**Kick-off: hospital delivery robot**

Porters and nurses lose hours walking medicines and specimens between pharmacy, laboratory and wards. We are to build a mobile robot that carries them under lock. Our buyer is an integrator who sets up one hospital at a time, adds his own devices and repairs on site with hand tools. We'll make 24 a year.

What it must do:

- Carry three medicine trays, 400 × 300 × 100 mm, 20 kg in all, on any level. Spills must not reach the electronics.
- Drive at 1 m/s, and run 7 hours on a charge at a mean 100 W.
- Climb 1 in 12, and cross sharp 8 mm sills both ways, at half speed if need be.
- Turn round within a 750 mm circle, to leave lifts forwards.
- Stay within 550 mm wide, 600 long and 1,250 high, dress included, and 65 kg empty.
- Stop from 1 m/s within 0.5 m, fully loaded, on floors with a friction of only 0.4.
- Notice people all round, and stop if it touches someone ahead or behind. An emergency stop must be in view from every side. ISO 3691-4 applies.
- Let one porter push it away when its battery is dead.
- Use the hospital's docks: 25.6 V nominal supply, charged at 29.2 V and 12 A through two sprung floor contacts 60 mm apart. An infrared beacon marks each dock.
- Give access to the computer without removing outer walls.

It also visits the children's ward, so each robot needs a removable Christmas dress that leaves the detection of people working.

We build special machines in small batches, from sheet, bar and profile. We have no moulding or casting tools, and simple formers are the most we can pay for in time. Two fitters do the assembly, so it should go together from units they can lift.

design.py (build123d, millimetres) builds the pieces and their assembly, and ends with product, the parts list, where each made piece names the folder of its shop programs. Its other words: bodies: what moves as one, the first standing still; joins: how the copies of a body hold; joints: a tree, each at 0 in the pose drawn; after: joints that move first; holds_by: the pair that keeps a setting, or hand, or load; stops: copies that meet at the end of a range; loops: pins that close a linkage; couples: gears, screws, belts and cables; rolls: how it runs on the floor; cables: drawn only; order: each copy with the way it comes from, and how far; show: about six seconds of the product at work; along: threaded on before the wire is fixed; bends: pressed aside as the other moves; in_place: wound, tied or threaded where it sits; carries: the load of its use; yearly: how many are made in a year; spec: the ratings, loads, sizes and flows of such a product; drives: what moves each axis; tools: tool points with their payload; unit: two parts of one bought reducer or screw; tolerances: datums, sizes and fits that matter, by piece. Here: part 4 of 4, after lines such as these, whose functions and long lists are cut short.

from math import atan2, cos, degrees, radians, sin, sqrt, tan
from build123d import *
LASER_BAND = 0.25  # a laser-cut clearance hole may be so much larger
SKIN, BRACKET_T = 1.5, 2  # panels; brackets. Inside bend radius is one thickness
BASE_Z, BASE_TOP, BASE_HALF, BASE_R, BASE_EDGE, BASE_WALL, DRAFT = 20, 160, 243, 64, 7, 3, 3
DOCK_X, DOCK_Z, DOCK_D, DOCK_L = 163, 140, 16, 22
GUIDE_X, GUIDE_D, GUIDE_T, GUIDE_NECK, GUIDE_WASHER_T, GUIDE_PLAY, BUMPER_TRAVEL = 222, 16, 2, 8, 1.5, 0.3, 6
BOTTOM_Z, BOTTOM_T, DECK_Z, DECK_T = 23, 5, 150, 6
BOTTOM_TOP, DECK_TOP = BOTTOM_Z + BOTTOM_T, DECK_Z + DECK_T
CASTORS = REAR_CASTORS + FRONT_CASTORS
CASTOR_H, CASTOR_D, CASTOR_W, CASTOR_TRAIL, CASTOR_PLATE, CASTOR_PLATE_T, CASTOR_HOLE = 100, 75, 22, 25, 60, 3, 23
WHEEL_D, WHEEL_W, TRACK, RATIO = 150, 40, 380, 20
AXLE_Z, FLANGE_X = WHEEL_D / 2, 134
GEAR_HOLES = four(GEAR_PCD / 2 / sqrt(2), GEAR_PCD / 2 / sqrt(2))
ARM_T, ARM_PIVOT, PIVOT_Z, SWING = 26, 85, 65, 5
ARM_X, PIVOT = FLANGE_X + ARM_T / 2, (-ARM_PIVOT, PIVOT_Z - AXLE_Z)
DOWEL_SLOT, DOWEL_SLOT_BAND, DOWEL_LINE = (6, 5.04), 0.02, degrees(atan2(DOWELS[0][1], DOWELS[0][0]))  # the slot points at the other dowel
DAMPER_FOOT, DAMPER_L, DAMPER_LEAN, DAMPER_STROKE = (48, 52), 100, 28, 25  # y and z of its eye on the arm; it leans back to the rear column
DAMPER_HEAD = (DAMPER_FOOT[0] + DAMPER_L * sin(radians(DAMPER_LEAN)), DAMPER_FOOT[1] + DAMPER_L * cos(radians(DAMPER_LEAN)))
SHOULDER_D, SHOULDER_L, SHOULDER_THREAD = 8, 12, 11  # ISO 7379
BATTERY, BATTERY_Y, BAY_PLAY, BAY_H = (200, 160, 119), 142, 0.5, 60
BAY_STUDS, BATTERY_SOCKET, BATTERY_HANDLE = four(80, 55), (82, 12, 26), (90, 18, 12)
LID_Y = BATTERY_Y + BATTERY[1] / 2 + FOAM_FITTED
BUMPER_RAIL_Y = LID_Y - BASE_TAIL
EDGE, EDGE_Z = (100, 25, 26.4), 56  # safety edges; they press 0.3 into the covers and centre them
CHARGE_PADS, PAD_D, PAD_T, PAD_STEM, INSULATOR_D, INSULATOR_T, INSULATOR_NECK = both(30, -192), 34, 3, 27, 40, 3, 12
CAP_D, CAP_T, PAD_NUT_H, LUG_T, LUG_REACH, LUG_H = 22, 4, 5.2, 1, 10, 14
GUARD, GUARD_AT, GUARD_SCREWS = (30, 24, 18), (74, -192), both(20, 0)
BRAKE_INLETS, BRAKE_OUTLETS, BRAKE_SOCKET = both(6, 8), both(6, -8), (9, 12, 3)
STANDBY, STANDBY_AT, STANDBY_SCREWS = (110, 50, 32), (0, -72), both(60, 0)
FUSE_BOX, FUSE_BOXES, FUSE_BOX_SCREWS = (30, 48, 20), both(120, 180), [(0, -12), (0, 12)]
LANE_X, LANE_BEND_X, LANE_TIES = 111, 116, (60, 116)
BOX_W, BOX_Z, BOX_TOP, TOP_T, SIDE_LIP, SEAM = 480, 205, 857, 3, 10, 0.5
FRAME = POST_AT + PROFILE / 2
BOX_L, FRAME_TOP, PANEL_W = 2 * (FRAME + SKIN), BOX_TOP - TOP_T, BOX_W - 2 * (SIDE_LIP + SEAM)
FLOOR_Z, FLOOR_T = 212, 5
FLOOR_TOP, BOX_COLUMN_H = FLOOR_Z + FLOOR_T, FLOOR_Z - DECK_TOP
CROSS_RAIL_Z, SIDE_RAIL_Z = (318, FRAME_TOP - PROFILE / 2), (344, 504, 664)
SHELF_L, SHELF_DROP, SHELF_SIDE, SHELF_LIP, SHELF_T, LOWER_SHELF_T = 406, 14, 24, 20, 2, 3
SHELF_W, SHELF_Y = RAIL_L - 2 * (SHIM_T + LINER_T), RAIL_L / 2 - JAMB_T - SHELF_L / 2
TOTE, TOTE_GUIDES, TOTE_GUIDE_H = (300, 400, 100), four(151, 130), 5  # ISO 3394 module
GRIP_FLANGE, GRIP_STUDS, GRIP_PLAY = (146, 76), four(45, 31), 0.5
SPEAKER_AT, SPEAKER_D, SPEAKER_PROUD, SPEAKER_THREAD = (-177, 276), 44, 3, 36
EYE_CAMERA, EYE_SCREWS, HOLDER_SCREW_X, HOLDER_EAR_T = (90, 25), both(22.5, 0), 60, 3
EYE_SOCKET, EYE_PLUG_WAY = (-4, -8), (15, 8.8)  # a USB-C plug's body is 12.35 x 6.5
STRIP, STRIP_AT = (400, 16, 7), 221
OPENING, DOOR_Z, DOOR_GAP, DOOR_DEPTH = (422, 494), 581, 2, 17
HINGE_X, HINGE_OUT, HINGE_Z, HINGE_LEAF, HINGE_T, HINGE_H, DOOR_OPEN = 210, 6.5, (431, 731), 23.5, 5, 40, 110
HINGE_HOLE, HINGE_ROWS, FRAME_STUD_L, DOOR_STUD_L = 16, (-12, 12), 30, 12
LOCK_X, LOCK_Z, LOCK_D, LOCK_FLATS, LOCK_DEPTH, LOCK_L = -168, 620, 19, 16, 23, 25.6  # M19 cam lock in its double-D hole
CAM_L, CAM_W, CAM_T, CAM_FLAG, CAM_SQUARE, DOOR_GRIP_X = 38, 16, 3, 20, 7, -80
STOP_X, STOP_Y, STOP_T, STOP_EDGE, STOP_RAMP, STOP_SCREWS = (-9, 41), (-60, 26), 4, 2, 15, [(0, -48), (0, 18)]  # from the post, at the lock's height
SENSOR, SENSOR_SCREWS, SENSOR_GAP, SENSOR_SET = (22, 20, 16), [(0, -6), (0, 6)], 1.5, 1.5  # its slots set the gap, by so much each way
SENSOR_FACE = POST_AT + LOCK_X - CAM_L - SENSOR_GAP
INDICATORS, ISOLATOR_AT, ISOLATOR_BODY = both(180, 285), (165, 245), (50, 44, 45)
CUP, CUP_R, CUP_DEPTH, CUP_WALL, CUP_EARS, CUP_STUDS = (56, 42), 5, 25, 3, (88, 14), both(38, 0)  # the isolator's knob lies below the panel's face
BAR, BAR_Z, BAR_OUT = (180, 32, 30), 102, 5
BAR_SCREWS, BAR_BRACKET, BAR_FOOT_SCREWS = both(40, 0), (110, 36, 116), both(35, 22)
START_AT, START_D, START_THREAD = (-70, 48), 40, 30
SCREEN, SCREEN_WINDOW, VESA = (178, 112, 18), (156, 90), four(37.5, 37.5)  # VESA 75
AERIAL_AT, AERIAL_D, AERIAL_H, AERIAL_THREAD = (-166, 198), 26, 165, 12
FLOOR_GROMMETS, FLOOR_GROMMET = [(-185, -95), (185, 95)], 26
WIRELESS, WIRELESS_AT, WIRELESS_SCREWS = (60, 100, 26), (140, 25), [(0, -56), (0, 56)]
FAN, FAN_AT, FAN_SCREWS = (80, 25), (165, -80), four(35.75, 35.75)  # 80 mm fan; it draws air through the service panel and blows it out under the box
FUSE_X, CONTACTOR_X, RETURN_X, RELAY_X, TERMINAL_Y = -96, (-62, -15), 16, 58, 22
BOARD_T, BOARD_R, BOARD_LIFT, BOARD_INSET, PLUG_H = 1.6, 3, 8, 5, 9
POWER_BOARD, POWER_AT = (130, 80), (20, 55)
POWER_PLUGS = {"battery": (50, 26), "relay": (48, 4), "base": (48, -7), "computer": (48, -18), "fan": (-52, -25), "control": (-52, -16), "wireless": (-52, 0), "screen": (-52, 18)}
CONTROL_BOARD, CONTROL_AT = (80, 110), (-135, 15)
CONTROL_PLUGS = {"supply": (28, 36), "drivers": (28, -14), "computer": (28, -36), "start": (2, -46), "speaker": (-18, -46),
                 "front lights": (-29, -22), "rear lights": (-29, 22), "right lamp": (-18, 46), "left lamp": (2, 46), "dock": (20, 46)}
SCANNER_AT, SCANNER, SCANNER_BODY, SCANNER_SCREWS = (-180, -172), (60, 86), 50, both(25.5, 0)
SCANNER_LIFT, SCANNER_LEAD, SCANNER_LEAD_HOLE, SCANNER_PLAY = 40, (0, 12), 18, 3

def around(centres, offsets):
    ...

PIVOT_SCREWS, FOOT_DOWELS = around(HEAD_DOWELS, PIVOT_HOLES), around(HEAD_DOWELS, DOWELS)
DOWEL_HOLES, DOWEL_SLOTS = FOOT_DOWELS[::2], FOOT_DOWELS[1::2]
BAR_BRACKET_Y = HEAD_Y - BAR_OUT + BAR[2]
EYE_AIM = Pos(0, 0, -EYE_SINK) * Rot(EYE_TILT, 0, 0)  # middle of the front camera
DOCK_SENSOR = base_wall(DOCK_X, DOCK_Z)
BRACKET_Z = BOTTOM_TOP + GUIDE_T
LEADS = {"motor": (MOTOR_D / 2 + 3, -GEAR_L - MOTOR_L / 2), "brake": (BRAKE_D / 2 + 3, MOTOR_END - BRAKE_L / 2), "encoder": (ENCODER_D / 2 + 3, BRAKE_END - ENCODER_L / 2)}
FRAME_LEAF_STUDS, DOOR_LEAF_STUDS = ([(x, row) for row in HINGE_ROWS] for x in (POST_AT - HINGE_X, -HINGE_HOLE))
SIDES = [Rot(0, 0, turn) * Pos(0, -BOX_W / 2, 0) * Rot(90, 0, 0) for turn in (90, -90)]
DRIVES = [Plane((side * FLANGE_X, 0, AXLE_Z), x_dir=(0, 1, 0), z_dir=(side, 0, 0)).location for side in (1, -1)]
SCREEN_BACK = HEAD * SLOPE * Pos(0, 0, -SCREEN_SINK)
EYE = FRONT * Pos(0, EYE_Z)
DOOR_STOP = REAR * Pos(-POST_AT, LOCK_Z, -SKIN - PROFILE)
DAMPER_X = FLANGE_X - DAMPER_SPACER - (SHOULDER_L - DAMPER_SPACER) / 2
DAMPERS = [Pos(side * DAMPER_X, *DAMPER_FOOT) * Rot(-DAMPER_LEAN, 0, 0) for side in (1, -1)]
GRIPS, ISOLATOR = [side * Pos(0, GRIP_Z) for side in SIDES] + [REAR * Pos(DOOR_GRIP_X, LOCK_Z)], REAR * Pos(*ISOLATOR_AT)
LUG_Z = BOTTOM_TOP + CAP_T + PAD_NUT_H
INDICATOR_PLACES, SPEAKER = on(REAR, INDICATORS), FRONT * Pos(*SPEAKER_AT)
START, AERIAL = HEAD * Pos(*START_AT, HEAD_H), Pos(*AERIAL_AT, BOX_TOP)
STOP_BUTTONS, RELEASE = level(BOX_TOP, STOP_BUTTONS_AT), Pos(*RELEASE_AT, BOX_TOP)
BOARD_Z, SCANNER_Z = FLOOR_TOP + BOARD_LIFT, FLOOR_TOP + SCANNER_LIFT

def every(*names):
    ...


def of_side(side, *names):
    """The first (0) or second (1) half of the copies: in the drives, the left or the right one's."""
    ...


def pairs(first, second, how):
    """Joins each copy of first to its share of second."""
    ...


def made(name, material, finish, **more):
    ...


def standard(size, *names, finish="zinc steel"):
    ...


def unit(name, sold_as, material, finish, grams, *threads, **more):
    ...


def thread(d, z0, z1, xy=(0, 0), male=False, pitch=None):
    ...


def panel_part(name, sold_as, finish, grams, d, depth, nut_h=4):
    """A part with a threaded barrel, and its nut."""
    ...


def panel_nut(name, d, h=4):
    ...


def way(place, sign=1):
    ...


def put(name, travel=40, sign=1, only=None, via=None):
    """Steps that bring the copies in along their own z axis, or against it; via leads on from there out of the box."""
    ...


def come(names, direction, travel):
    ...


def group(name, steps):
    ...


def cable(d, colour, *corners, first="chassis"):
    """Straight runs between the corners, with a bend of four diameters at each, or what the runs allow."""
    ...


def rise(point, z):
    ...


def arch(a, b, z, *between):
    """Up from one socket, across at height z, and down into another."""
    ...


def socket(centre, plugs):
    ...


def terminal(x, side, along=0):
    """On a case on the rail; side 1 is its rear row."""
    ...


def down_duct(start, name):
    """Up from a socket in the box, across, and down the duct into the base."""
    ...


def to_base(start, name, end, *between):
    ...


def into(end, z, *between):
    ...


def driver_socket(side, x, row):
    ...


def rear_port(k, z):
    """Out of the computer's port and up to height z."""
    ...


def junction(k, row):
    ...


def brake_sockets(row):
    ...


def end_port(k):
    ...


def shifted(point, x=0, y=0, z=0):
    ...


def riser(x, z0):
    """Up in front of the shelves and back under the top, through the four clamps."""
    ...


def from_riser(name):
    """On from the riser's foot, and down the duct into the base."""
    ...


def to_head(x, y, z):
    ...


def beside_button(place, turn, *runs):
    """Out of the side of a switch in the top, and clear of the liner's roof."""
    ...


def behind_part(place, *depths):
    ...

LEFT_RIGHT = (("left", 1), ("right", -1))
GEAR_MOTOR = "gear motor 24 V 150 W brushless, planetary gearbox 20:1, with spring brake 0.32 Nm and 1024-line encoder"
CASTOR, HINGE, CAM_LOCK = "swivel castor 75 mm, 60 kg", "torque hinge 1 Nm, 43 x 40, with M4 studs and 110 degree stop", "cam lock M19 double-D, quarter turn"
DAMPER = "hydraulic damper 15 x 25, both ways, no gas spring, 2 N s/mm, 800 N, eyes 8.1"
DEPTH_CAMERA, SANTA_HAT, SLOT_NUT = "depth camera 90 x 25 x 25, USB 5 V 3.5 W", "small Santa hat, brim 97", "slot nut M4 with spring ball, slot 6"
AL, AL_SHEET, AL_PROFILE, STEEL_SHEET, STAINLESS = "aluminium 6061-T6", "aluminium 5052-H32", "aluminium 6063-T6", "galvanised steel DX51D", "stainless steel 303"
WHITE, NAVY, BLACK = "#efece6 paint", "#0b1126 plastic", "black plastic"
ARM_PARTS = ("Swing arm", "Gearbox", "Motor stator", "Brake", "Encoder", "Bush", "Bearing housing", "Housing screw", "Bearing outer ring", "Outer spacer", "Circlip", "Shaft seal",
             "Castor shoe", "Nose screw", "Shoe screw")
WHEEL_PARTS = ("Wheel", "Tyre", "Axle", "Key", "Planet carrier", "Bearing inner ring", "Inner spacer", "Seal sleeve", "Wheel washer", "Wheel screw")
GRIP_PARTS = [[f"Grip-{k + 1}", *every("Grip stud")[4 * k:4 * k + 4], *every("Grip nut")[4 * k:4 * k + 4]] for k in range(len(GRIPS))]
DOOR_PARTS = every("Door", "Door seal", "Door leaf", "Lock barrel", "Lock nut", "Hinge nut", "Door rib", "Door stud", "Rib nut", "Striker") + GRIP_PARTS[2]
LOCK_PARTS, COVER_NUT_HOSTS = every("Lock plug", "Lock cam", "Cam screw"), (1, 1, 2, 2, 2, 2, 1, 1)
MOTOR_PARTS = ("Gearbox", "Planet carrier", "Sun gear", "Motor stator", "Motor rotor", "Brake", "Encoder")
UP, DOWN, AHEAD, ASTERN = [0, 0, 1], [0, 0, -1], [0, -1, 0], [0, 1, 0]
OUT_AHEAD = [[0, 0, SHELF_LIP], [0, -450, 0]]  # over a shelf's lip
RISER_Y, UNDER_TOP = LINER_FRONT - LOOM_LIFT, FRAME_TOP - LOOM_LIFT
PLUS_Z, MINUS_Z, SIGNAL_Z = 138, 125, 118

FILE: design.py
DUCT_WAYS = {  # place in the duct; heights in the box and in the base
    "plus": (-12, 2, 302, PLUS_Z), "minus": (-10, 11, 302, MINUS_Z), "rear edge": (22, -2, 300, SIGNAL_Z), "logic": (-6, 19, 270, 110), "brakes": (17, 10, 298, 98), "bus": (-21, -2, 258, 114),
    "left plus": (10, -1, 312, 134), "left minus": (3, -19, 318, 122), "left safety": (18, -8, 320, 138),
    "right plus": (-11, -9, 306, 140), "right minus": (6, 5, 298, 134), "right safety": (-5, 5, 324, 118),
    "standby": (16, -4, 306, BOTTOM_TOP + STANDBY[2]), "release": (-2, 0, 310, 110), "front edge": (12, 6, 304, 122), "dock": (2, 14, 282, 102)}
POWER, CONTROL = socket(POWER_AT, POWER_PLUGS), socket(CONTROL_AT, CONTROL_PLUGS)
ISOLATOR_IN, ISOLATOR_OUT = [behind_part(ISOLATOR * Pos(x, 0, -CUP_DEPTH), ISOLATOR_BODY[2], ISOLATOR_BODY[2] + 26) for x in (9, -9)]
AERIAL_PORT, LAN_PORT, WIRELESS_SUPPLY = [(WIRELESS_AT[0], WIRELESS_AT[1] + y, FLOOR_TOP + WIRELESS[2] + 3) for y in (-32, 0, 32)]
FAN_LEAD = (FAN_AT[0] - FAN[0] / 2, FAN_AT[1] + 24, FLOOR_TOP + 8)
PLUS_LUG, MINUS_LUG = [(x + LUG_REACH, y, LUG_Z + LUG_H) for x, y in CHARGE_PADS]
GUARD_IN, GUARD_OUT = [(GUARD_AT[0] + x, GUARD_AT[1], BOTTOM_TOP + GUARD[2]) for x in (-8, 8)]
RELAY_INLET, RELEASE_INLET = brake_sockets(BRAKE_INLETS)
BRAKE_PLUGS = {name: outlet for (name, _), outlet in zip(LEFT_RIGHT, brake_sockets(BRAKE_OUTLETS))}
STANDBY_LEAD, STRIP_Z = (STANDBY_AT[0] - 42, STANDBY_AT[1] - 17, BOTTOM_TOP + STANDBY[2]), FLOOR_Z - STRIP[2] / 2 - 1
DOCK_LEAD = tuple((DOCK_SENSOR * Pos(-DOCK_D / 2, 0, 6 - DOCK_L)).position)
SENSOR_LEAD = tuple((DOOR_STOP * Pos(SENSOR_FACE - SENSOR[0] + 3, 0, -STOP_T - SENSOR[2])).position)
SIDE_GAP_X = (FRAME + BOX_W / 2 - SKIN) / 2
FRONT_EDGE_Y, REAR_EDGE_Y = (side * (y + BRACKET_T + 8) for side, y in ((-1, BUMPER_RAIL_Y), (1, LID_Y)))
EYE_PLUG = [tuple((EYE * EYE_AIM * Pos(-EYE_CAMERA[0] / 2 - run, *EYE_SOCKET)).position) for run in (36, 0)]


def battery_lane(side, z):
    """Out of a socket on the battery's back, and forward along its side; side 1 is the charge socket."""
    y = BATTERY_Y + (BATTERY[1] + BATTERY_SOCKET[1]) / 2
    return [(side * x, along, z) for x, along in ((BATTERY_SOCKET[0], y), (LANE_BEND_X, y), (LANE_BEND_X, FUSE_BOXES[0][1]), (LANE_X, LANE_TIES[1] + 12), (LANE_X, 0))]


def to_fuse(side):
    return [*battery_lane(side, PLUS_Z)[:2], (side * LANE_BEND_X, FUSE_BOXES[0][1] + FUSE_BOX[1] / 2, PLUS_Z)]


def from_fuse(side):
    return [(side * LANE_X, y, PLUS_Z) for y in (FUSE_BOXES[0][1] - FUSE_BOX[1] / 2, 0)]


def motor_cables(name, side):
    ends = {"motor": (5, "orange", 108, driver_socket(side, 22, 1)), "brake": (3, "black", 90 - 3 * side, BRAKE_PLUGS[name]), "encoder": (3, "grey", 104, driver_socket(side, -30, 1))}
    for lead, (d, colour, z, end) in ends.items():
        reach, along = LEADS[lead]
        x = side * (FLANGE_X + along)
        yield cable(d, colour, (x, -reach, AXLE_Z), (x, -56, AXLE_Z), *into(end, z, (x, -76)), first=f"{name} arm")


def scanner_lead(side, x):
    """side 1 is the front scanner."""
    return (side * (SCANNER_AT[0] + SCANNER_LEAD[0] + x), side * (SCANNER_AT[1] + SCANNER_LEAD[1]), SCANNER_Z)


def strip_cables(side, plug):
    x, y = (side * v for v in FLOOR_GROMMETS[0])
    edge = side * (STRIP[1] / 2 - STRIP_AT)
    for start, hole, dx in (((edge, y - side * 5, STRIP_Z), (x - side * 2, y - side * 5), -1.3), ((x + side * 40, edge, STRIP_Z), (x + side * 2, y + side * 4), 1.3)):
        elbow = [(start[0], hole[1], STRIP_Z)] if start[0] != edge else []
        yield cable(2.5, "white", start, *elbow, *arch(rise(hole, STRIP_Z), shifted(plug, y=dx), 273 + 1.6 * dx))


def drive_steps(k):
    def own(name, travel=60, sign=1):
        return put(name, travel, sign, of_side(k, name))

    out = way(DRIVES[k])
    inner, outer = ([f"Bearing {ring} ring-{2 * k + n}" for ring in ("inner", "outer")] for n in (1, 2))
    hub = own("Bearing housing") + come(inner, out, 60) + own("Outer spacer") + own("Axle", 100, -1) + own("Inner spacer", 80) + come(outer, out, 60) + own("Circlip") + own("Seal sleeve") + own("Shaft seal")
    module = (own("Swing arm") + own("Bush", 20) + come([f"@hub {k}"], out, 60) + come(of_side(k, *MOTOR_PARTS), way(DRIVES[k], -1), 50) + own("Housing screw")
              + own("Castor shoe", 20, -1) + castor_step(k + 3) + own("Nose screw", 26) + own("Shoe screw", 20))
    return (group(f"hub {k}", hub) + group(f"wheel {k}", own("Wheel") + own("Tyre")) + group(f"drive {k}", module) + come([f"@drive {k}"], out, 240)
            + own("Pin washer") + own("Pin screw") + own("Key", 20) + come([f"@wheel {k}"], out, 80) + own("Wheel washer") + own("Wheel screw"))


def grip_steps(k):
    return put("Grip stud", 20, -1, GRIP_PARTS[k]) + put("Grip", 40, -1, GRIP_PARTS[k]) + put("Grip nut", 20, 1, GRIP_PARTS[k])


def castor_step(k):
    return come([f"Castor {part}-{k}" for part in ("plate", "fork", "wheel")], DOWN, 40)


def copy_steps(k, *names):
    return [step for name in names for step in put(name, only=[f"{name}-{k}"])]


product = {
    "name": "Hospital delivery robot",
    "yearly": 24,
    "pieces": {
        **made("Bottom plate", AL_SHEET, "aluminium"), **made("Deck", AL_SHEET, "aluminium"), **made("Floor", AL_SHEET, "aluminium"),
        **made("Pivot column", AL, "aluminium"), **made("Castor shoe", AL_SHEET, "aluminium"), **made("Rear column", AL, "aluminium"), **made("Castor riser", AL, "aluminium"),
        **made("Box column", AL, "aluminium"), **made("Cable duct", "acetal (POM)", "white plastic"),
        **made("Swing arm", AL, "aluminium"), **made("Pivot pin", STAINLESS, "stainless steel"), **made("Bearing housing", AL, "aluminium"),
        **made("Axle", STAINLESS, "stainless steel"), **made("Inner spacer", STAINLESS, "stainless steel"), **made("Outer spacer", AL, "aluminium"),
        **made("Seal sleeve", STAINLESS, "stainless steel"), **made("Wheel", AL, "aluminium"), **made("Cover guide", "acetal (POM)", "white plastic"),
        **made("Battery bay", STEEL_SHEET, "zinc steel"), **made("Battery lid", STEEL_SHEET, "zinc steel"), **made("Bumper rail", STEEL_SHEET, "zinc steel"),
        **made("Battery pad", "foam", "black foam"), **made("Charge pad", "brass C360", "nickel"), **made("Pad insulator", "acetal (POM)", BLACK),
        **made("Pad cap", "acetal (POM)", BLACK), **made("Scanner plate", AL_SHEET, "aluminium"), **made("Cover bracket", STEEL_SHEET, "zinc steel"),
        **made("Front base cover", "ABS", NAVY), **made("Rear base cover", "ABS", NAVY), **made("Deck cover", "ABS", "#e6f0ff plastic"),
        **made("Power board", "FR4", "green plastic"), **made("Control board", "FR4", "green plastic"),
        **made("Post", AL_PROFILE, "aluminium"), **made("Rail", AL_PROFILE, "aluminium"),
        **made("Shelf", AL_SHEET, WHITE), **made("Lower shelf", AL_SHEET, WHITE), **made("Hatch", AL_SHEET, WHITE), **made("Door rib", AL_SHEET, WHITE),
        **made("Left liner", AL_SHEET, WHITE), **made("Right liner", AL_SHEET, WHITE), **made("Front liner", AL_SHEET, WHITE), **made("Liner roof", AL_SHEET, WHITE), **made("Door jamb", AL_SHEET, WHITE),
        **made("Shelf shim", AL_SHEET, "aluminium"), **made("Hatch gasket", "foam", "black foam"), **made("Service panel", AL_SHEET, WHITE),
        **made("Side panel", AL_SHEET, WHITE), **made("Front panel", AL_SHEET, WHITE), **made("Rear panel", AL_SHEET, WHITE), **made("Top", AL_SHEET, WHITE),
        **made("Door", AL_SHEET, WHITE), **made("Door stop", "stainless steel 304", "stainless steel"), **made("Lock cam", "mild steel S235", "zinc steel"),
        **made("Grip", "PA12", "#c9c7c0 plastic"), **made("Camera holder", "PA12", BLACK), **made("Isolator cup", "PA12", "#e8c21a plastic"),
        **made("Head", "PA12", WHITE), **made("Face plate", AL_SHEET, WHITE), **made("Bar bracket", AL_SHEET, "aluminium"), **made("Screen bracket", AL_SHEET, "aluminium"),
        **made("Wrap", "felt", "#a3201f felt"), **made("Hem", "felt", "white felt"), **made("Hem end", "felt", "white felt"), **made("Placket", "felt", "white felt"), **made("Beard", "felt", "white felt"),
        **made("Felt eye", "felt", "black felt"), **made("Felt brow", "felt", "black felt"),
        # Fasteners. Every screw in tapped metal goes in with medium thread locker, which is not drawn
        **standard("ISO4762 M4x8", "Lid screw"), **standard("ISO4762 M5x25", "Side rail screw", "Cross rail screw"),
        **standard("ISO4762 M5x40", "Housing screw"), **standard("ISO4762 M6x16", "Pivot head screw"), **standard("ISO4762 M8x20", "Box column foot screw", "Box column head screw"),
        **standard("ISO7380 M3x6", "Board screw", "Camera screw", "Bar screw"), **standard("ISO7380 M3x8", "Scanner screw", "Scanner plate screw"), **standard("ISO7380 M3x20", "Sensor screw"),
        **standard("ISO7380 M4x6", "Panel screw", "DIN rail screw", "Service screw"), **standard("ISO7380 M4x8", "Cover screw", finish="blackened steel"),
        **standard("ISO7380 M4x8", "Bottom screw", "Bracket screw", "Deck cover screw", "Unit screw", "Door stop screw", "Face screw", "Screen screw", "Holder screw"),
        **standard("ISO7380 M4x10", "Head screw"), **standard("ISO7380 M4x12", "Guide screw"), **standard("ISO7380 M4x25", "Shelf screw", "Fuse screw"), **standard("ISO7380 M4x30", "Fan screw"),
        **standard("ISO7380 M5x8", "Cam screw"), **standard("ISO7380 M5x16", "Column foot screw", "Column head screw", "Post screw"),
        **standard("ISO7380 M6x12", "Castor screw", "Shoe screw"), **standard("ISO7380 M6x16", "Pivot foot screw", "Wheel screw", "Pin screw"), **standard("ISO7380 M6x25", "Nose screw"),
        **standard("ISO10642 M6x16", "Riser screw"), **standard("ISO2338 5x12", "Foot dowel", "Head dowel", finish="steel"),
        **standard("ISO10511 M4", "Bay nut", "Panel nut", "Hinge nut", "Hinge post nut", "Rib nut", "Magnet nut", "Top nut", "Flange nut", "Grip nut", "Cup nut"), **standard("ISO4032 M6", "Pad nut"), **standard("ISO10511 M6", "Lug nut"),
        **standard("STUD M4x12", "Bay stud"), **standard("STUD M4x30", "Panel stud", "Top stud", finish=WHITE), **standard("STUD M4x12", "Door stud", "Flange stud", "Grip stud", "Cup stud", finish=WHITE),
        **standard("STANDOFF M4x14", "Standoff", finish=WHITE), **standard("CLINCH M4", "Cover nut", "Bracket nut", "Hatch nut", "Service nut"), **standard("INSERT M4x8", "Head insert", finish="brass"),
        **standard("BEARING 6004", "Bearing inner ring", "Bearing outer ring", finish="steel"), **standard("FOOT 12x5", "Tray guide", finish="light grey rubber"),
        **unit("Post nut", SLOT_NUT, "mild steel S235", "zinc steel", 3, thread(4, -0.6, -4.8)), **unit("Rail nut", SLOT_NUT, "mild steel S235", "zinc steel", 3, thread(4, -0.6, -4.8)),
        **unit("Hatch screw", "knurled thumb screw M4 x 12, head 10", STAINLESS, "stainless steel", 6, thread(4, 0, -12, male=True)),
        **unit("Front screw", "thin-head screw M4 x 6, head 8 x 0.9", STAINLESS, "stainless steel", 1, thread(4, 0, -6, male=True)),
        **unit("Cover spacer", "hexagon spacer M4 x 12, male-female", "brass C360", "nickel", 4, thread(4, 0, -6, male=True), thread(4, 12, 1.5)),
        **unit("Board spacer", "hexagon spacer M3 x 8, male-female", "brass C360", "nickel", 2, thread(3, 0, -5, male=True), thread(3, BOARD_LIFT, 1.5)),
        **unit("Scanner spacer", "hexagon spacer M3 x 40, male-female", "brass C360", "nickel", 8, thread(3, 0, -5, male=True), thread(3, SCANNER_LIFT, SCANNER_LIFT - 10)),
        **unit("Panel washer", "washer DIN 7349 M4", "mild steel S235", "zinc steel", 1), **unit("Top washer", "washer DIN 7349 M4", "mild steel S235", "zinc steel", 1),
        **unit("Hinge post washer", "washer DIN 7349 M4", "mild steel S235", "zinc steel", 1), **unit("Guide washer", "wide washer 4.3 x 16 x 1.5", "mild steel S235", "zinc steel", 2),
        **unit("Corner seal", "sanitary silicone sealant", "silicone", "white rubber", 9), **unit("Stop seal", "sanitary silicone sealant", "silicone", "white rubber", 10),
        **unit("Shelf seal", "sanitary silicone sealant", "silicone", "white rubber", 7),
        **unit("Loom clamp", "hinged flat cable clamp 72 x 14, self-adhesive", "PA6", "white plastic", 5), **unit("Cable tie", "cable tie on a self-adhesive base 19 x 19", "PA6", BLACK, 2),
        **unit("Pad lug", "ring terminal M6, bent 90 degrees", "copper", "nickel", 4),
        **unit("Floor grommet", "cable grommet 26", "rubber EPDM", "black rubber", 2), **unit("Top grommet", "cable grommet 30", "rubber EPDM", "black rubber", 2),
        # drive parts
        **unit("Gearbox", GEAR_MOTOR, "steel C45", "steel", 520, *[thread(5, 0, -10, xy) for xy in GEAR_HOLES]),
        **unit("Planet carrier", GEAR_MOTOR, "alloy steel 42CrMo4", "steel", 440), **unit("Sun gear", GEAR_MOTOR, "alloy steel 42CrMo4", "steel", 20),
        **unit("Motor stator", GEAR_MOTOR, AL, "black paint", 420), **unit("Motor rotor", GEAR_MOTOR, "steel C45", "steel", 240),
        **unit("Brake", GEAR_MOTOR, "steel C45", "blackened steel", 320), **unit("Encoder", GEAR_MOTOR, "PC", BLACK, 25),
        **unit("Tyre", "polyurethane tyre 150 x 40, bore 130, non-marking", "TPU", "grey rubber", 200),
        **unit("Bush", "flanged polymer bush 20 x 23 x 11.5", "acetal (POM)", "#d8cfa0 plastic", 2), **unit("Pin washer", "wide washer 6.6 x 30 x 2", "stainless steel 304", "stainless steel", 11),
        **unit("Circlip", "circlip DIN 472 42", "spring steel", "blackened steel", 5, flexible=True),
        **unit("Shaft seal", "shaft seal 25 x 42 x 6", "rubber NBR", "black rubber", 8),
        **unit("Key", "key DIN 6885 A 5 x 5 x 14", "steel C45", "steel", 3), **unit("Wheel washer", "washer ISO 7094 M6", "mild steel S235", "zinc steel", 5),
        **unit("Buffer", "rubber buffer 20 x 15 with M6 stud", "rubber NR", "black rubber", 10, thread(6, 0, -DECK_T, male=True)),
        **unit("Damper tube", DAMPER, "steel C45", "black paint", 45), **unit("Damper rod", DAMPER, "steel C45", "chrome", 22),
        **unit("Damper screw", "shoulder screw ISO 7379 8 x 12, M6", "alloy steel 42CrMo4", "blackened steel", 12, thread(6, 0, -SHOULDER_THREAD, male=True)),
        **unit("Damper spacer", "nylon spacer 8.2 x 14 x 5.5", "PA6", "white plastic", 1),
        **unit("Castor plate", CASTOR, "mild steel S235", "zinc steel", 160), **unit("Castor fork", CASTOR, "mild steel S235", "zinc steel", 185),
        **unit("Castor wheel", CASTOR, "PA6", "grey plastic", 110),
        # electrics
        **unit("Battery", "LiFePO4 battery 25.6 V 30 Ah with protection board, thermistor, CAN fuel gauge and pull handle", "ABS", "#27508c plastic", 7200),
        **unit("Battery fuse", "covered fuse holder with MIDI fuse 58 V 40 A", "PA6", BLACK, 35), **unit("Charge fuse", "covered fuse holder with fuse 58 V 15 A", "PA6", BLACK, 35),
        **unit("Standby battery", "NiMH standby battery 24 V 0.8 Ah with step-up trickle charger, blocking diode in its charge input, and separate fused output", "ABS", "#2f6b45 plastic", 310),
        **unit("Junction box", "plug-in distribution box 24 V 4 A, eight sockets", "PA6", "grey plastic", 25),
        **unit("Brake box", "diode redundancy module 24 V 3 A, two decoupled inlets, two outlets, keyed sockets", "PA6", "#e8c21a plastic", 25),
        **unit("Motor driver", "brushless servo driver 24 V 20 A peak, CAN, with safe torque off, logic supply and soft start", AL, "#2b2f36 paint", 260),
        **unit("Fan", "fan 80 x 80 x 25, 12 V 1.5 W", "PBT-GF30", BLACK, 70),
        **unit("Computer", "fanless computer 24 V 35 W", AL, "#3a3d42 paint", 1400), **unit("Wireless unit", "wireless LAN bridge 12 V 5 W", AL, "#d5d7da paint", 240),
        **unit("DIN rail", "top-hat rail EN 60715 35 x 7.5 x 220", STEEL_SHEET, "zinc steel", 73),
        **unit("Fuse holder", "rail fuse holder with 10 x 38 fuse 10 A", "PA6", "light grey plastic", 65),
        **unit("Return terminal", "rail terminal block 57 A, four clamps", "PA6", "#2f62b5 plastic", 35),
        **unit("Charge guard", "blocking diode module 40 V 20 A", AL, "#2b2f36 paint", 30),
        **unit("Contactor", "contactor 40 A, coil 24 V 2.4 W, with mirror contact", "PA6", "grey plastic", 300),
        **unit("Safety relay", "two-channel safety controller 24 V 3 W, with two safety-edge inputs, brake output, manual reset, speed monitor and data port", "PA6", "#e8c21a plastic", 420),
        **unit("Scanner", "safety laser scanner 60 x 60 x 86, 270 degrees, switched fields, 24 V 4 W", "PC", BLACK, 250, *[thread(3, 0, 7, xy) for xy in SCANNER_SCREWS]),
        **unit("Front camera", DEPTH_CAMERA, AL, "aluminium", 68, *[thread(3, -12.5, -7.5, xy) for xy in EYE_SCREWS]), **unit("Camera glass", DEPTH_CAMERA, "glass", BLACK, 4),
        **unit("Camera bar", "depth camera 180 mm, USB 5 V 2.5 W", "ABS", BLACK, 170, *[thread(3, 0, 6, xy) for xy in BAR_SCREWS]),
        **unit("Screen", "touch screen 7 inch, 5 V 4 W", "ABS", BLACK, 380, *[thread(4, 0, 8, xy) for xy in VESA]),
        **unit("Light strip", "LED strip 12 V 3 W in opal channel, self-adhesive", "PC", "#cfe0ff plastic", 45),
        **unit("Bumper strip", "safety edge switch 25 x 26, 24 V, self-adhesive", "rubber EPDM", "black rubber", 40),
        **panel_part("Speaker", "panel loudspeaker 8 ohm 2 W", BLACK, 45, SPEAKER_THREAD, 12),
        **panel_part("Start button", "car start push button, two make contacts, 24 V", BLACK, 35, START_THREAD, 12),
        **panel_part("Stop button", "emergency stop button 22 mm, short body, three break contacts", "red plastic", 60, 22, 12),
        **panel_part("Indicator", "amber LED lamp 12 V 1 W", "#f09a1a plastic", 18, 22, 12),
        **panel_part("Aerial", "wireless LAN aerial 2.4 and 5 GHz", "#3c3c4a plastic", 60, AERIAL_THREAD, 12, 3),
        **unit("Release button", "key switch 22 mm, spring return, key free only at rest, two changeover contacts, 24 V 3 A", "zinc", "chrome", 55, thread(22, 0, -12, male=True, pitch=1)), **panel_nut("Release nut", 22),
        **panel_part("Dock sensor", "infrared receiver M16 for the dock's beacon, 12 to 24 V 0.3 W, open-collector output, plug-in lead", "stainless steel", 20, DOCK_D, 10, 3),
        **unit("Isolator", "battery isolator switch 48 V 63 A", "PA6", "red plastic", 130, thread(22, 0, 9, male=True, pitch=1)), **panel_nut("Isolator nut", 22),
        # door fittings
        **unit("Frame leaf", HINGE, "zinc", "chrome", 34, *[thread(4, -HINGE_OUT, -HINGE_OUT - FRAME_STUD_L, xy, male=True) for xy in FRAME_LEAF_STUDS]),
        **unit("Door leaf", HINGE, "zinc", "chrome", 30, *[thread(4, -HINGE_OUT, -HINGE_OUT - DOOR_STUD_L, xy, male=True) for xy in DOOR_LEAF_STUDS]),
        **unit("Magnet catch", "pot magnet 12 x 19 with M4 stud, 20 N", "mild steel S235", "nickel", 17, thread(4, 0, -10, male=True)),
        **unit("Striker", "steel counter disc 12 x 1, self-adhesive", "mild steel S235", "nickel", 1),
        **unit("Lock sensor", "inductive sensor 22 x 20 x 16, flush, range 4, assured 3.2, slotted, 24 V 0.3 W", "PBT-GF30", "#e8c21a plastic", 14),
        **unit("Door seal", "hollow P-seal 8 x 5.5, self-adhesive, vulcanised to a frame", "rubber EPDM", "grey rubber", 90),
        **unit("Lock barrel", CAM_LOCK, "zinc", "chrome", 25, thread(LOCK_D, 0, -16, male=True, pitch=1)),
        **unit("Lock plug", CAM_LOCK, "zinc", "chrome", 26, thread(5, 0.2 - LOCK_L - CAM_T, 8 - LOCK_L)), **panel_nut("Lock nut", LOCK_D),
        # what it carries and wears
        **unit("Tote", "medicine tray 400 x 300 x 100", "PP", "#5b8fc7 plastic", 480, prop=True),
        **unit("Hat", SANTA_HAT, "fabric", "#b5201f fabric", 9), **unit("Hat brim", SANTA_HAT, "felt", "white felt", 3),
        **unit("Hat bobble", SANTA_HAT, "felt", "white felt", 1), **unit("Hat garland", SANTA_HAT, "PVC", "white plastic", 1),
    },
    "bodies": {
        "chassis": ["Deck-1"],
        **{f"{name} arm": of_side(k, *ARM_PARTS) + [f"Castor plate-{k + 3}", f"Damper spacer-{2 * k + 1}", f"Damper screw-{2 * k + 1}"] for k, (name, _) in enumerate(LEFT_RIGHT)},
        **{f"{name} wheel": of_side(k, *WHEEL_PARTS) for k, (name, _) in enumerate(LEFT_RIGHT)},
        **{f"{name} rotor": of_side(k, "Motor rotor", "Sun gear") for k, (name, _) in enumerate(LEFT_RIGHT)},
        **{f"{name} damper {part}": of_side(k, f"Damper {part}") for k, (name, _) in enumerate(LEFT_RIGHT) for part in ("rod", "tube")},
        **{f"castor {k} {part}": [f"Castor {part}-{k}"] for k in range(1, 5) for part in ("fork", "wheel")},
        "bumper": every("Front base cover", "Rear base cover", "Cover bracket", "Cover nut", "Cover screw", "Dock sensor", "Dock sensor nut"),
        "door": DOOR_PARTS,
        "lock": LOCK_PARTS,
    },
    "joins": [
        *pairs("Tyre", "Wheel", "glue"), *pairs("Bush", "Swing arm", "press"), *pairs("Shaft seal", "Bearing housing", "press"),
        *pairs("Pivot pin", "Pivot column", "press"), *pairs("Foot dowel", "Pivot column", "press"), *pairs("Head dowel", "Pivot column", "press"),
        # Studs, standoffs and nuts are clinched into the sheet, and that before it is coated
        *pairs("Bay stud", "Battery bay", "press"), *pairs("Standoff", "Side panel", "press"), *pairs("Top stud", "Top", "press"), *pairs("Flange stud", "Top", "press"),
        *pairs("Panel stud", "Rear panel", "press"), *pairs("Cup stud", "Rear panel", "press"),
        *[[stud, every("Side panel", "Door")[k // len(GRIP_STUDS)], "press"] for k, stud in enumerate(every("Grip stud"))],
        *pairs("Door stud", "Door", "press"), *pairs("Hatch nut", "Lower shelf", "press"), *pairs("Service nut", "Rear panel", "press"),
        *[[nut, f"Cover bracket-{k}", "press"] for nut, k in zip(every("Cover nut"), COVER_NUT_HOSTS)],
        *[[nut, bracket, "press"] for nut, bracket in zip(every("Bracket nut"), 2 * ["Bar bracket-1"] + 2 * ["Screen bracket-1"])],
        # The knurled inserts are melted in
        *pairs("Head insert", "Head", "press"),
        *[[case, "DIN rail-1", "snap"] for case in every("Return terminal", "Fuse holder", "Contactor", "Safety relay")],
        # The liner is bonded with an adhesive sealant, whose film is not drawn
        *[[level_part, wall, "glue"] for level_part in every("Lower shelf", "Shelf", "Liner roof") for wall in every("Left liner", "Right liner", "Front liner", "Door jamb")],
        *pairs("Corner seal", "Lower shelf", "glue"), *pairs("Stop seal", "Left liner", "glue"), ["Shelf seal-1", "Rail-2", "glue"],
        # These are self-adhesive
        *pairs("Cable tie", "Deck", "glue"), *[[clamp, host, "glue"] for clamp, host in zip(every("Loom clamp"), 3 * ["Front liner-1"] + ["Top-1"])], *pairs("Door seal", "Door", "glue"),
        *pairs("Battery pad", "Battery lid", "glue"), *pairs("Light strip", "Floor", "glue"), *pairs("Striker", "Door", "glue"), *pairs("Hatch gasket", "Hatch", "glue"),
        *[[edge, rail, "glue"] for edge, rail in zip(every("Bumper strip"), every("Bumper rail", "Battery lid"))],
        *[[guide, every("Hatch", "Shelf")[k // len(TOTE_GUIDES)], "glue"] for k, guide in enumerate(every("Tray guide"))],
        # The dress is held by double-sided tape
        *[[felt, "Side panel-2", "glue"] for felt in every("Wrap", "Hem")], *[[felt, "Front panel-1", "glue"] for felt in every("Felt eye", "Felt brow")],
        ["Hem end-1", "Side panel-1", "glue"], ["Placket-1", "Wrap-1", "glue"], ["Beard-1", "Front panel-1", "glue"],
        ["Hat brim-1", "Head-1", "glue"],

        # The trays lie between their guides and the shelves' lips
        ["Tote-1", "Hatch-1", "rests"], ["Tote-2", "Shelf-1", "rests"],
    ],
    # The bogies rock on an uneven floor, and when braking or a push pitches the box about their pins; a damper on each slows that both ways.
    # The pins lie so far ahead that the rear castors stay down to 2.9 m/s2 with 20 kg on the top shelf; the spring brakes then give 2.2 to 2.5.
    # The lock is turned by a key, which is not drawn
    "joints": [
        *[joint for name, side in LEFT_RIGHT for joint in (
            {"name": f"{name} suspension", "type": "hinge", "on": "chassis", "moves": f"{name} arm", "at": [side * ARM_X, -ARM_PIVOT, PIVOT_Z], "axis": [1, 0, 0], "range": [-SWING, SWING]},
            {"name": f"{name} wheel", "type": "hinge", "on": f"{name} arm", "moves": f"{name} wheel", "at": [side * TRACK / 2, 0, AXLE_Z], "axis": [1, 0, 0]},
            {"name": f"{name} rotor", "type": "hinge", "on": f"{name} arm", "moves": f"{name} rotor", "at": [side * (FLANGE_X + LEADS["motor"][1]), 0, AXLE_Z], "axis": [1, 0, 0]},
            {"name": f"{name} damper swing", "type": "hinge", "on": "chassis", "moves": f"{name} damper rod", "at": [side * DAMPER_X, *DAMPER_HEAD], "axis": [1, 0, 0]},
            {"name": f"{name} damper stroke", "type": "slide", "on": f"{name} damper rod", "moves": f"{name} damper tube", "at": [side * DAMPER_X, *DAMPER_HEAD], "axis": way(DAMPERS[0]),
             "range": [-DAMPER_STROKE / 2, DAMPER_STROKE / 2]})],
        *[joint for k, ((x, y), host) in enumerate(zip(CASTORS, ("chassis", "chassis", "left arm", "right arm")), 1) for joint in (
            {"name": f"castor {k} swivel", "type": "hinge", "on": host, "moves": f"castor {k} fork", "at": [x, y, CASTOR_H - 8], "axis": UP},
            {"name": f"castor {k} roll", "type": "hinge", "on": f"castor {k} fork", "moves": f"castor {k} wheel", "at": [x, y + CASTOR_TRAIL, CASTOR_D / 2], "axis": [1, 0, 0]})],
        {"name": "bumper", "type": "slide", "on": "chassis", "moves": "bumper", "at": [0, 0, BRACKET_Z], "axis": ASTERN, "range": [-BUMPER_TRAVEL, BUMPER_TRAVEL]},
        {"name": "door", "type": "hinge", "on": "chassis", "moves": "door", "at": [-HINGE_X, BOX_L / 2 + HINGE_OUT, DOOR_Z], "axis": UP, "range": [0, DOOR_OPEN], "after": {"lock": 90},
         "holds_by": ["Frame leaf-1", "Door leaf-1"]},
        {"name": "lock", "type": "hinge", "on": "door", "moves": "lock", "at": [-LOCK_X, BOX_L / 2, LOCK_Z], "axis": ASTERN, "range": [0, 90], "holds_by": ["Lock barrel-1", "Lock plug-1"]},
    ],
    "loops": [{"between": [f"{name} damper tube", f"{name} arm"], "at": [side * DAMPER_X, *DAMPER_FOOT], "axis": [1, 0, 0]} for name, side in LEFT_RIGHT],
    "stops": [
        *[{"joint": f"{name} suspension", "at": end, "between": [f"Swing arm-{k}", f"Buffer-{k + n}"]} for k, (name, _) in enumerate(LEFT_RIGHT, 1) for end, n in ((SWING, 0), (-SWING, 2))],
        *[{"joint": "bumper", "at": end, "between": ["Cover bracket-1", "Cover guide-1"]} for end in (-BUMPER_TRAVEL, BUMPER_TRAVEL)],
        {"joint": "door", "at": 0, "between": ["Striker-1", "Magnet catch-1"]}, {"joint": "door", "at": DOOR_OPEN, "between": ["Door leaf-1", "Frame leaf-1"]},
        *[{"joint": "lock", "at": end, "between": ["Lock plug-1", "Lock barrel-1"]} for end in (0, 90)],
    ],
    "couples": [{"follows": f"{name} rotor", "drive": f"{name} wheel", "ratio": RATIO, "between": [f"Sun gear-{k}", f"Planet carrier-{k}"], "unit": True} for k, (name, _) in enumerate(LEFT_RIGHT, 1)],
    "bends": [["Bumper strip-1", "Front base cover-1"], ["Bumper strip-2", "Rear base cover-1"], *[["Door seal-1", seat] for seat in every("Door jamb", "Door stop", "Stop seal")]],
    "rolls": {"along": AHEAD, "wheels": [["left wheel", "Tyre-1"], ["right wheel", "Tyre-2"], *[[f"castor {k} roll", f"Castor wheel-{k}"] for k in range(1, 5)]]},
    # 0.4 Nm x 20 x 0.9; 764 degrees a second is 1 m/s
    "drives": [{"joint": f"{name} wheel", "by": [f"Motor stator-{k}", f"Motor rotor-{k}"], "rated": 7.2, "peak": 15, "speed": 764, "brake": True} for k, (name, _) in enumerate(LEFT_RIGHT, 1)],
    "tools": [{"on": "Shelf-1", "at": [0, SHELF_Y, SIDE_RAIL_Z[1] - SHELF_DROP + SHELF_T], "payload_kg": 20}],
    # The dowels' slots are held to their width; the clearance holes stay as the laser cuts them
    "tolerances": {"Bottom plate": {"features": [
        *[{"at": [round(v, 2) for v in (Pos(*centre) * Rot(0, 0, DOWEL_LINE) * Pos(DOWEL_SLOT[0] / 2, 0, BOTTOM_T / 2)).position], "size": [-DOWEL_SLOT_BAND, DOWEL_SLOT_BAND]} for centre in DOWEL_SLOTS],
        *[{"at": [x, y, BOTTOM_T / 2], "size": [0, LASER_BAND]} for x, y in PIVOT_SCREWS + around([(0, BATTERY_Y)], BAY_STUDS)]]}},
    "carries": [{"on": [shelf], "newtons": 200} for shelf in ("Hatch-1", "Shelf-1")],
    # Rails
    #   25.6 V, 40 A: battery > battery fuse > isolator > contactor 1 > contactor 2 > both motor drivers (13 A peak each) > return terminal > battery
    #   29.2 V, 12 A: the dock's sprung contacts > charge pads > charge guard > charge fuse > battery; the guard keeps the pads dead away from the dock
    #   25.6 V, 6.3 A: isolator > 10 A rail fuse > power board > computer; safety controller with coils, scanners, lock sensor and brakes;
    #     and through a blocking diode the junction box, with only the drivers' logic and the standby battery's charge lead, which has a diode of its own
    #   12 V, 3 A: power board > wireless unit, fan, and control board with light strips, indicators, speaker, start button and dock sensor
    #   5 V, 3 A: power board > screen. Both cameras take 5 V from the computer's USB
    #   24 V, 0.6 A: standby battery's output lead > third contacts of both stop buttons > release key, while it is held > brake box, second diode > both brakes. It feeds nothing else
    # Each driver has its motor's phases and encoder, and a safety lead: torque off from the safety controller, and the encoder's count back to it.
    # CAN runs computer > control board > right driver > left driver > the battery's gauge, which gives charge, current and temperature.
    # The safety controller's brake output feeds both brakes through the brake box's first diode. The release key is open at rest, and the brake box has no other feed.
    # Front and rear safety edge each have their own lead to their own watched input of the safety controller.
    # The dock sensor's lead goes to the control board, which powers it and passes the beacon's code to the computer by CAN.
    # Either stop button (their two channels lie in series) or a safety edge: it takes the torque off, drops both contactors (mirror contacts watched) and cuts the brakes' feed, until the start button resets it.
    # A scanner's field, which it picks by the wheels' speed and direction, or an unlocked door: the drivers brake on a watched ramp, then torque off; the contactors stay in.
    # While the release key is held turned, the robot can be pushed, even with a dead battery, and the key's second contact keeps the stop circuit open.
    # The brakes close as soon as the key is let go or a stop button is pressed.
    # The first two rails, the power board's feed and the fan's leads are single wires; every other cable holds its own return. Plugs and their slack are not drawn
    "cables": [
        # drive supply
        cable(7, "red", *to_fuse(-1)),
        cable(7, "red", ISOLATOR_IN[0], *down_duct(ISOLATOR_IN[1], "plus"), *from_fuse(-1)[::-1]),
        cable(7, "red", ISOLATOR_OUT[0], *arch(ISOLATOR_OUT[1], terminal(FUSE_X, -1, -4), 304)),
        cable(7, "red", *arch(terminal(FUSE_X, -1, 4), terminal(CONTACTOR_X[0], -1, 14), 302)),
        cable(7, "red", *arch(terminal(CONTACTOR_X[0], 1), terminal(CONTACTOR_X[1], 1), 302)),
        *[cable(6, "red", *to_base(terminal(CONTACTOR_X[1], -1, 5 * side), f"{name} plus", driver_socket(side, -28, -1))) for name, side in LEFT_RIGHT],
        *[cable(6, "black", *to_base(terminal(RETURN_X, -1, 3.5 * side), f"{name} minus", driver_socket(side, -18, -1))) for name, side in LEFT_RIGHT],
        cable(7, "black", *down_duct(terminal(RETURN_X, 1, -3.5), "minus"), *battery_lane(-1, MINUS_Z)[::-1]),
        # charging
        cable(4, "red", *arch(PLUS_LUG, GUARD_IN, LUG_Z + LUG_H + 18)),
        cable(4, "red", *to_fuse(1)),
        cable(4, "red", *from_fuse(1), *into(GUARD_OUT, PLUS_Z, (92, -40), (92, -150))),
        cable(4, "black", *battery_lane(1, MINUS_Z), *into(MINUS_LUG, MINUS_Z, (92, -40), (92, -186))),
        # motors and brakes
        *[lead for name, side in LEFT_RIGHT for lead in motor_cables(name, side)],
        cable(4, "red", *arch(STANDBY_LEAD, junction(1, 1), 82, (-58, -140))),
        cable(4, "orange", *beside_button(STOP_BUTTONS[1], -90, 0, 24), *riser(-167, DUCT_WAYS["standby"][2])[::-1], *from_riser("standby")),
        cable(4, "orange", *beside_button(RELEASE, -90, 0, 30), *riser(-161, DUCT_WAYS["release"][2])[::-1], *from_riser("release"), *into(RELEASE_INLET, DUCT_WAYS["release"][3])),
        # logic supply
        cable(4, "red", *arch(terminal(FUSE_X, 1), shifted(POWER["battery"], x=-4), 312)),
        cable(4, "black", *arch(terminal(RETURN_X, 1, 4), POWER["battery"], 296)),
        cable(4, "red", *arch(POWER["relay"], terminal(RELAY_X, -1, 21), 292)),
        cable(4, "red", *to_base(POWER["base"], "logic", junction(3, -1), (10, -150))),
        *[cable(3, "red", *arch(junction(k, row), driver_socket(side, 28, -1), 86, *between)) for side, k, row, between in ((1, 1, -1, [(-60, -214), (20, -208)]), (-1, 0, 1, []))],
        cable(4, "red", *rear_port(5, 270), *into(POWER["computer"], 270)),
        cable(4, "red", *arch(POWER["control"], CONTROL["supply"], 258)),
        cable(3, "red", *arch(POWER["wireless"], WIRELESS_SUPPLY, 266, (60, 66))),
        *[cable(1.6, colour, shifted(FAN_LEAD, y=y), *arch(shifted(FAN_LEAD, -10, y), shifted(POWER["fan"], y=y), 252)) for colour, y in (("red", -1.3), ("black", 1.3))],
        # stop circuit
        *[cable(4, "yellow", *arch(terminal(RELAY_X, 1, 8 * k - 24), terminal(x, 1, along), z)) for k, (x, along, z) in enumerate(zip(CONTACTOR_X[::-1], (14, -14), (296, 322)))],
        cable(4, "yellow", *beside_button(STOP_BUTTONS[1], -40, 0, 40), *riser(-147, 322)[::-1], *into(terminal(RELAY_X, -1, -28), 322, (-147, -90))),
        cable(5, "yellow", *beside_button(STOP_BUTTONS[1], 0, 0), *beside_button(STOP_BUTTONS[0], 180, 0)),
        cable(5, "yellow", *beside_button(STOP_BUTTONS[1], 110, 0, 40), *beside_button(RELEASE, -130, 40, 0)),
        cable(3, "yellow", *behind_part(START * Pos(6, 0), 28, 50), *to_head(-7, 6, 895)[::-1], *riser(-140, 326)[::-1], *into(terminal(RELAY_X, -1, -21), 326, (-140, -100))),
        cable(5, "yellow", *to_base(terminal(RELAY_X, -1, -14), "brakes", RELAY_INLET)),
        *[cable(4, "yellow", *to_base(terminal(RELAY_X, -1, 3.5 * side - 3.5), f"{name} safety", driver_socket(side, 4, 1))) for name, side in LEFT_RIGHT],
        cable(3, "yellow", *to_base(terminal(RELAY_X, 1, -4), "front edge", (-66, FRONT_EDGE_Y, EDGE_Z)), (-EDGE[0] / 2, FRONT_EDGE_Y, EDGE_Z)),
        cable(3, "yellow", *down_duct(terminal(RELAY_X, -1, 7), "rear edge"), *battery_lane(-1, SIGNAL_Z)[:0:-1], *into((-92, REAR_EDGE_Y, EDGE_Z), SIGNAL_Z), (-EDGE[0] / 2, REAR_EDGE_Y, EDGE_Z)),
        cable(4, "black", *arch(scanner_lead(1, -4), terminal(RELAY_X, -1, 14), 290, (-100, -74))),
        cable(4, "black", *arch(scanner_lead(-1, -4), terminal(RELAY_X, 1, 20), 300)),
        cable(3, "yellow", SENSOR_LEAD, shifted(SENSOR_LEAD, y=-14), (SIDE_GAP_X, SENSOR_LEAD[1] - 14, LOCK_Z - 30), *into(terminal(RELAY_X, 1, 12), 312, (SIDE_GAP_X, SENSOR_LEAD[1] - 14))),
        # data
        cable(4, "grey", DOCK_LEAD, (110, *DOCK_LEAD[1:]), (0, -190, DUCT_WAYS["dock"][3]), *down_duct(CONTROL["dock"], "dock")[::-1], first="bumper"),
        cable(4, "blue", *rear_port(0, 280), *into(scanner_lead(1, 4), 280)),
        cable(3, "violet", *rear_port(1, 262), *into(CONTROL["computer"], 262)),
        cable(4, "blue", *rear_port(2, 284), *into(LAN_PORT, 284, (-14, -120), (60, -120))),
        cable(4, "blue", *rear_port(3, 298), *into(terminal(RELAY_X, -1, 28), 298, (80, -40))),
        cable(4, "blue", *rear_port(4, 278), *into(scanner_lead(-1, 4), 278, (104, -20), (104, 100))),
        cable(3, "violet", *to_base(CONTROL["drivers"], "bus", driver_socket(-1, 4, -1))),
        cable(3, "violet", *arch(driver_socket(-1, -6, -1), driver_socket(1, -6, -1), 80, (0, -182))),
        cable(3, "violet", *battery_lane(1, SIGNAL_Z), *into(driver_socket(1, 4, -1), SIGNAL_Z, (92, -40), (92, -140))),
        cable(4, "black", end_port(-1), (-111, *end_port(-1)[1:]), (-111, -186, 285), (-111, RISER_Y, 305), (-111, RISER_Y, EYE_PLUG[1][2]), *EYE_PLUG),
        cable(4, "black", end_port(1), (-123, *end_port(1)[1:]), *riser(-123, end_port(1)[2])[1:], *to_head(4, -3, 900), (70, 50, BOX_TOP + BAR_Z), (70, BAR_BRACKET_Y, BOX_TOP + BAR_Z)),
        cable(4, "black", end_port(0), (-117, *end_port(0)[1:]), *riser(-117, end_port(0)[2])[1:], *to_head(8, -6, 876), *behind_part(SCREEN_BACK * Pos(62, 0), 30, 0)),
        cable(3, "red", POWER["screen"], rise(POWER["screen"], 296), *riser(-129, 296), *to_head(0, 0, 905), *behind_part(SCREEN_BACK * Pos(-62, 0), 30, 0)),
        cable(3, "grey", CONTROL["start"], rise(CONTROL["start"], 300), *riser(-134, 300), *to_head(-4, 2, 886), *behind_part(START * Pos(-6, 0), 50, 28)),
        cable(3, "black", AERIAL_PORT, rise(AERIAL_PORT, 314), (60, -100, 314), *riser(-155, 314), (-140, 120, BOX_TOP - 26), *behind_part(AERIAL, 26, 12)),
        # lamps and voice
        *strip_cables(1, CONTROL["front lights"]), *strip_cables(-1, CONTROL["rear lights"]),
        *[cable(3, "white", *behind_part(lamp, 24, 48), *into(CONTROL[plug], INDICATORS[0][1], *between))
          for lamp, plug, between in zip(INDICATOR_PLACES, ("right lamp", "left lamp"), ([(-180, 120)], [(150, 170), (110, 96), (-100, 96)]))],
        cable(3, "white", *behind_part(SPEAKER, 26, 44), *into(CONTROL["speaker"], SPEAKER_AT[1], (-162, -164))),
    ],
    "order": [
        # base
        *put("Bottom plate"),
        *[step for k in (1, 2) for step in group(f"pivot {k}", copy_steps(k, "Pivot column", "Head dowel") + put("Foot dowel", 20, -1, of_side(k - 1, "Foot dowel")) + put("Pivot pin", 70, -1, [f"Pivot pin-{k}"]))
          + come([f"@pivot {k}"], UP, 40)], *put("Pivot foot screw"), *put("Rear column"), *put("Column foot screw"),
        *put("Pad insulator", sign=-1), *put("Charge pad", sign=-1), *put("Pad cap"), *put("Pad nut"), *put("Pad lug"), *put("Lug nut"),
        *group("bay", put("Battery bay") + put("Bay stud", 20, -1)), *come(["@bay"], UP, 60), *put("Bay nut"),
        *put("Motor driver"), *put("Charge guard"), *put("Standby battery"), *put("Junction box"), *put("Brake box"), *put("Bumper rail"), *put("Bottom screw"), *copy_steps(1, "Bumper strip"),
        *drive_steps(0), *drive_steps(1), *put("Damper spacer", 8, via=[[0, 0, 130]]),
        *[{"put": of_side(k, "Damper tube", "Damper rod"), "path": [[-8 * side, 0, 0], [0, 0, 110]]} for k, (_, side) in enumerate(LEFT_RIGHT)], *put("Damper screw", 30, via=[[0, 0, 130]]), *put("Cover guide"),
        *[step for k, side in ((1, 1), (2, -1)) for step in group(f"bracket {k}", copy_steps(k, "Cover bracket") + put("Cover nut", 10, only=[nut for nut, n in zip(every("Cover nut"), COVER_NUT_HOSTS) if n == k]))
          + [{"put": [f"@bracket {k}"], "path": [[0, 0, 4], [side * 60, 0, 0]]}]], *put("Guide washer"), *put("Guide screw"),
        *group("deck", put("Deck") + put("Castor riser", sign=-1) + put("Riser screw") + castor_step(1) + castor_step(2) + put("Castor screw", 20) + put("Buffer")
               + put("Battery fuse") + put("Charge fuse") + put("Fuse screw") + put("Box column") + put("Box column foot screw") + put("Cable tie") + put("Cover spacer")),
        *come(["@deck"], UP, 170), *put("Pivot head screw"), *put("Column head screw"), *put("Cable duct"),
        *come(every("Battery"), ASTERN, 200), *group("lid", put("Battery lid") + put("Battery pad") + copy_steps(2, "Bumper strip")), *come(["@lid"], ASTERN, 40), *put("Lid screw"),
        *put("Deck cover", 80), *put("Deck cover screw"),
        # floor, frame and electronics
        *group("floor", put("Floor") + put("Floor grommet") + put("Light strip") + put("Post") + put("Post screw")), *come(["@floor"], UP, 40), *put("Box column head screw"),
        *put("Computer"), *put("Wireless unit"), *put("Unit screw"), *put("Fan"), *put("Fan screw"),
        *put("DIN rail"), *put("DIN rail screw"), *put("Return terminal"), *put("Fuse holder"), *put("Contactor"), *put("Safety relay"),
        *put("Board spacer"), *put("Power board"), *put("Control board"), *put("Board screw"), *put("Scanner spacer"),
        *[step for k in (1, 2) for step in group(f"scanner {k}", copy_steps(k, "Scanner plate", "Scanner") + put("Scanner screw", only=of_side(k - 1, "Scanner screw")))
          + come([f"@scanner {k}"], UP, 100)], *put("Scanner plate screw"),
        *come(every("Post nut"), UP, 640),
        *group("low rail", copy_steps(1, "Rail") + come(every("Rail nut")[:2], [1, 0, 0], 300)), *group("top rail", copy_steps(3, "Rail") + come(every("Rail nut")[2:], [1, 0, 0], 300)),
        *come(["@low rail"], UP, 540), *come(["Rail-2"], UP, 540), *come(["@top rail"], UP, 30), *come(["Rail-4"], UP, 30), *put("Cross rail screw"),
        *come(every("Rail")[4:], UP, 520), *put("Side rail screw"),
        # side panels
        *[step for k in range(2) for step in group(f"side {k}", copy_steps(k + 1, "Side panel") + put("Standoff", 20, -1, of_side(k, "Standoff")) + grip_steps(k)) + come([f"@side {k}"], way(SIDES[k]), 60)],
        # top and head
        *group("bar", put("Bar bracket") + put("Bracket nut", 10, only=every("Bracket nut")[:2]) + put("Camera bar") + put("Bar screw")),
        *group("screen", put("Screen bracket") + put("Bracket nut", 10, only=every("Bracket nut")[2:]) + put("Screen") + put("Screen screw", 12)),
        *group("head", put("Head") + put("Head insert", 20) + put("Start button") + put("Start button nut")),
        *group("top", put("Top") + put("Top stud", sign=-1) + put("Flange stud", sign=-1) + put("Top grommet") + copy_steps(4, "Loom clamp") + put("Stop button") + put("Stop button nut")
               + put("Release button") + put("Release nut") + put("Aerial") + put("Aerial nut")
               + come(["@bar"], UP, 30) + come(["@screen"], UP, 30) + put("Bracket screw") + come(["@head"], UP, 140) + put("Head screw") + put("Face plate") + put("Face screw")),
        *come(["@top"], UP, 50), *put("Top washer", 40, via=[[0, 480, 0]]), *put("Top nut", 40, via=[[0, 480, 0]]),
        *[step for side in (0, 1) for step in put("Flange nut", 40, only=every("Flange nut")[side::2], via=[[100 * (2 * side - 1), 0, 0], [0, 420, 0]])],
        # rear panel and door; what lies inside is reached through the open front
        *group("stop", put("Door stop") + put("Magnet catch") + put("Magnet nut") + put("Lock sensor") + put("Sensor screw")),
        {"put": ["@stop"], "path": [[-60, 0, 0], [0, 80, 0]]}, *put("Door stop screw", 20, via=[[-100, 0, 0], [0, 120, 0]]),
        *group("cup", put("Isolator cup") + put("Isolator", sign=-1) + put("Isolator nut")),
        *group("rear", put("Rear panel") + put("Panel stud", 40, -1) + put("Cup stud", 20, -1) + put("Service nut", 10) + put("Indicator") + put("Indicator nut") + come(["@cup"], AHEAD, 30) + put("Cup nut", 80)),
        *come(["@rear"], ASTERN, 90), *put("Panel screw", only=every("Panel screw")[4:]), *put("Service panel"), *put("Service screw"),
        *[step for name in ("Panel washer", "Panel nut") for step in put(name, 20, via=[[-100, 0, 0], [0, 120, 0]])],
        *group("door", put("Door") + put("Door stud", 20, -1) + put("Door rib") + put("Rib nut") + grip_steps(2) + put("Striker") + come(every("Lock barrel", "Lock plug"), ASTERN, 40) + put("Lock nut")
               + [step for k in (1, 2) for step in come([f"Door leaf-{k}", f"Frame leaf-{k}"], ASTERN, 40)] + put("Hinge nut") + put("Door seal")),
        *come(["@door"], ASTERN, 50), *[step for name in ("Hinge post washer", "Hinge post nut") for step in put(name, 20, via=[[100, 0, 0], [0, -450, 0]])],
        *come(every("Lock cam"), AHEAD, 460), *put("Cam screw", 460),
        # The liner is bonded on the bench and goes in from the front; its front wall follows when all inside is fitted
        *group("liner", put("Right liner") + come(every("Lower shelf"), [1, 0, 0], 40) + put("Hatch nut", 10) + come(every("Shelf", "Liner roof"), [1, 0, 0], 40)
               + put("Tray guide", 20, -1, every("Tray guide")[4:]) + put("Left liner") + put("Door jamb")),
        *come(["@liner"], AHEAD, 460), *come(every("Shelf shim"), AHEAD, 460), *put("Shelf screw", via=OUT_AHEAD),
        *group("hatch", put("Hatch") + put("Hatch gasket", sign=-1) + put("Tray guide", 20, -1, every("Tray guide")[:4])),
        {"put": ["@hatch"], "path": OUT_AHEAD}, *put("Hatch screw", via=OUT_AHEAD[1:]), {"put": every("Tote"), "path": OUT_AHEAD},
        *group("front liner", put("Front liner") + put("Loom clamp", only=every("Loom clamp")[:3])), *come(["@front liner"], AHEAD, 60),
        {"put": every("Corner seal", "Stop seal"), "in_place": "poured"}, {"put": every("Shelf seal"), "in_place": "poured"},
        # front
        *group("eye", put("Camera holder") + come(every("Front camera", "Camera glass"), AHEAD, 40) + put("Camera screw", 30)), *come(["@eye"], AHEAD, 50), *put("Holder screw", 20, via=[[0, -40, 0]]),
        *group("front", put("Front panel") + put("Speaker") + put("Speaker nut")), *come(["@front"], AHEAD, 60), *put("Panel screw", only=every("Panel screw")[:4]), *put("Front screw"),
        # base covers and dress
        *group("nose", put("Front base cover") + put("Dock sensor") + put("Dock sensor nut", 20)), *come(["@nose"], AHEAD, 260), *come(every("Rear base cover"), ASTERN, 280), *put("Cover screw"),
        *come(every("Hem"), AHEAD, 480), *come(every("Wrap"), AHEAD, 480), *put("Hem end"), *put("Placket"), *put("Beard"), *put("Felt eye"), *put("Felt brow"),
        *come(every("Hat", "Hat brim", "Hat bobble", "Hat garland"), UP, 60),
    ],
    "show": [
        {"light": True, "seconds": 0.4},
        {"move": {"roll": 700}, "seconds": 1.8},
        {"move": {"lock": 90}, "seconds": 0.4},
        {"move": {"door": 100}, "seconds": 1},
        {"move": {"door": 0}, "seconds": 0.8},
        {"move": {"lock": 0}, "seconds": 0.4},
        {"move": {"roll": 600, **{f"castor {k} swivel": 180 for k in range(1, 5)}}, "seconds": 0.5},
        {"move": {"roll": 0}, "seconds": 1.3},
    ],
    "spec": {"grams": 55000, "volts": 25.6, "watts": 100, "run_hours": 7, "size": [2 * BASE_HALF, None, None]},
}
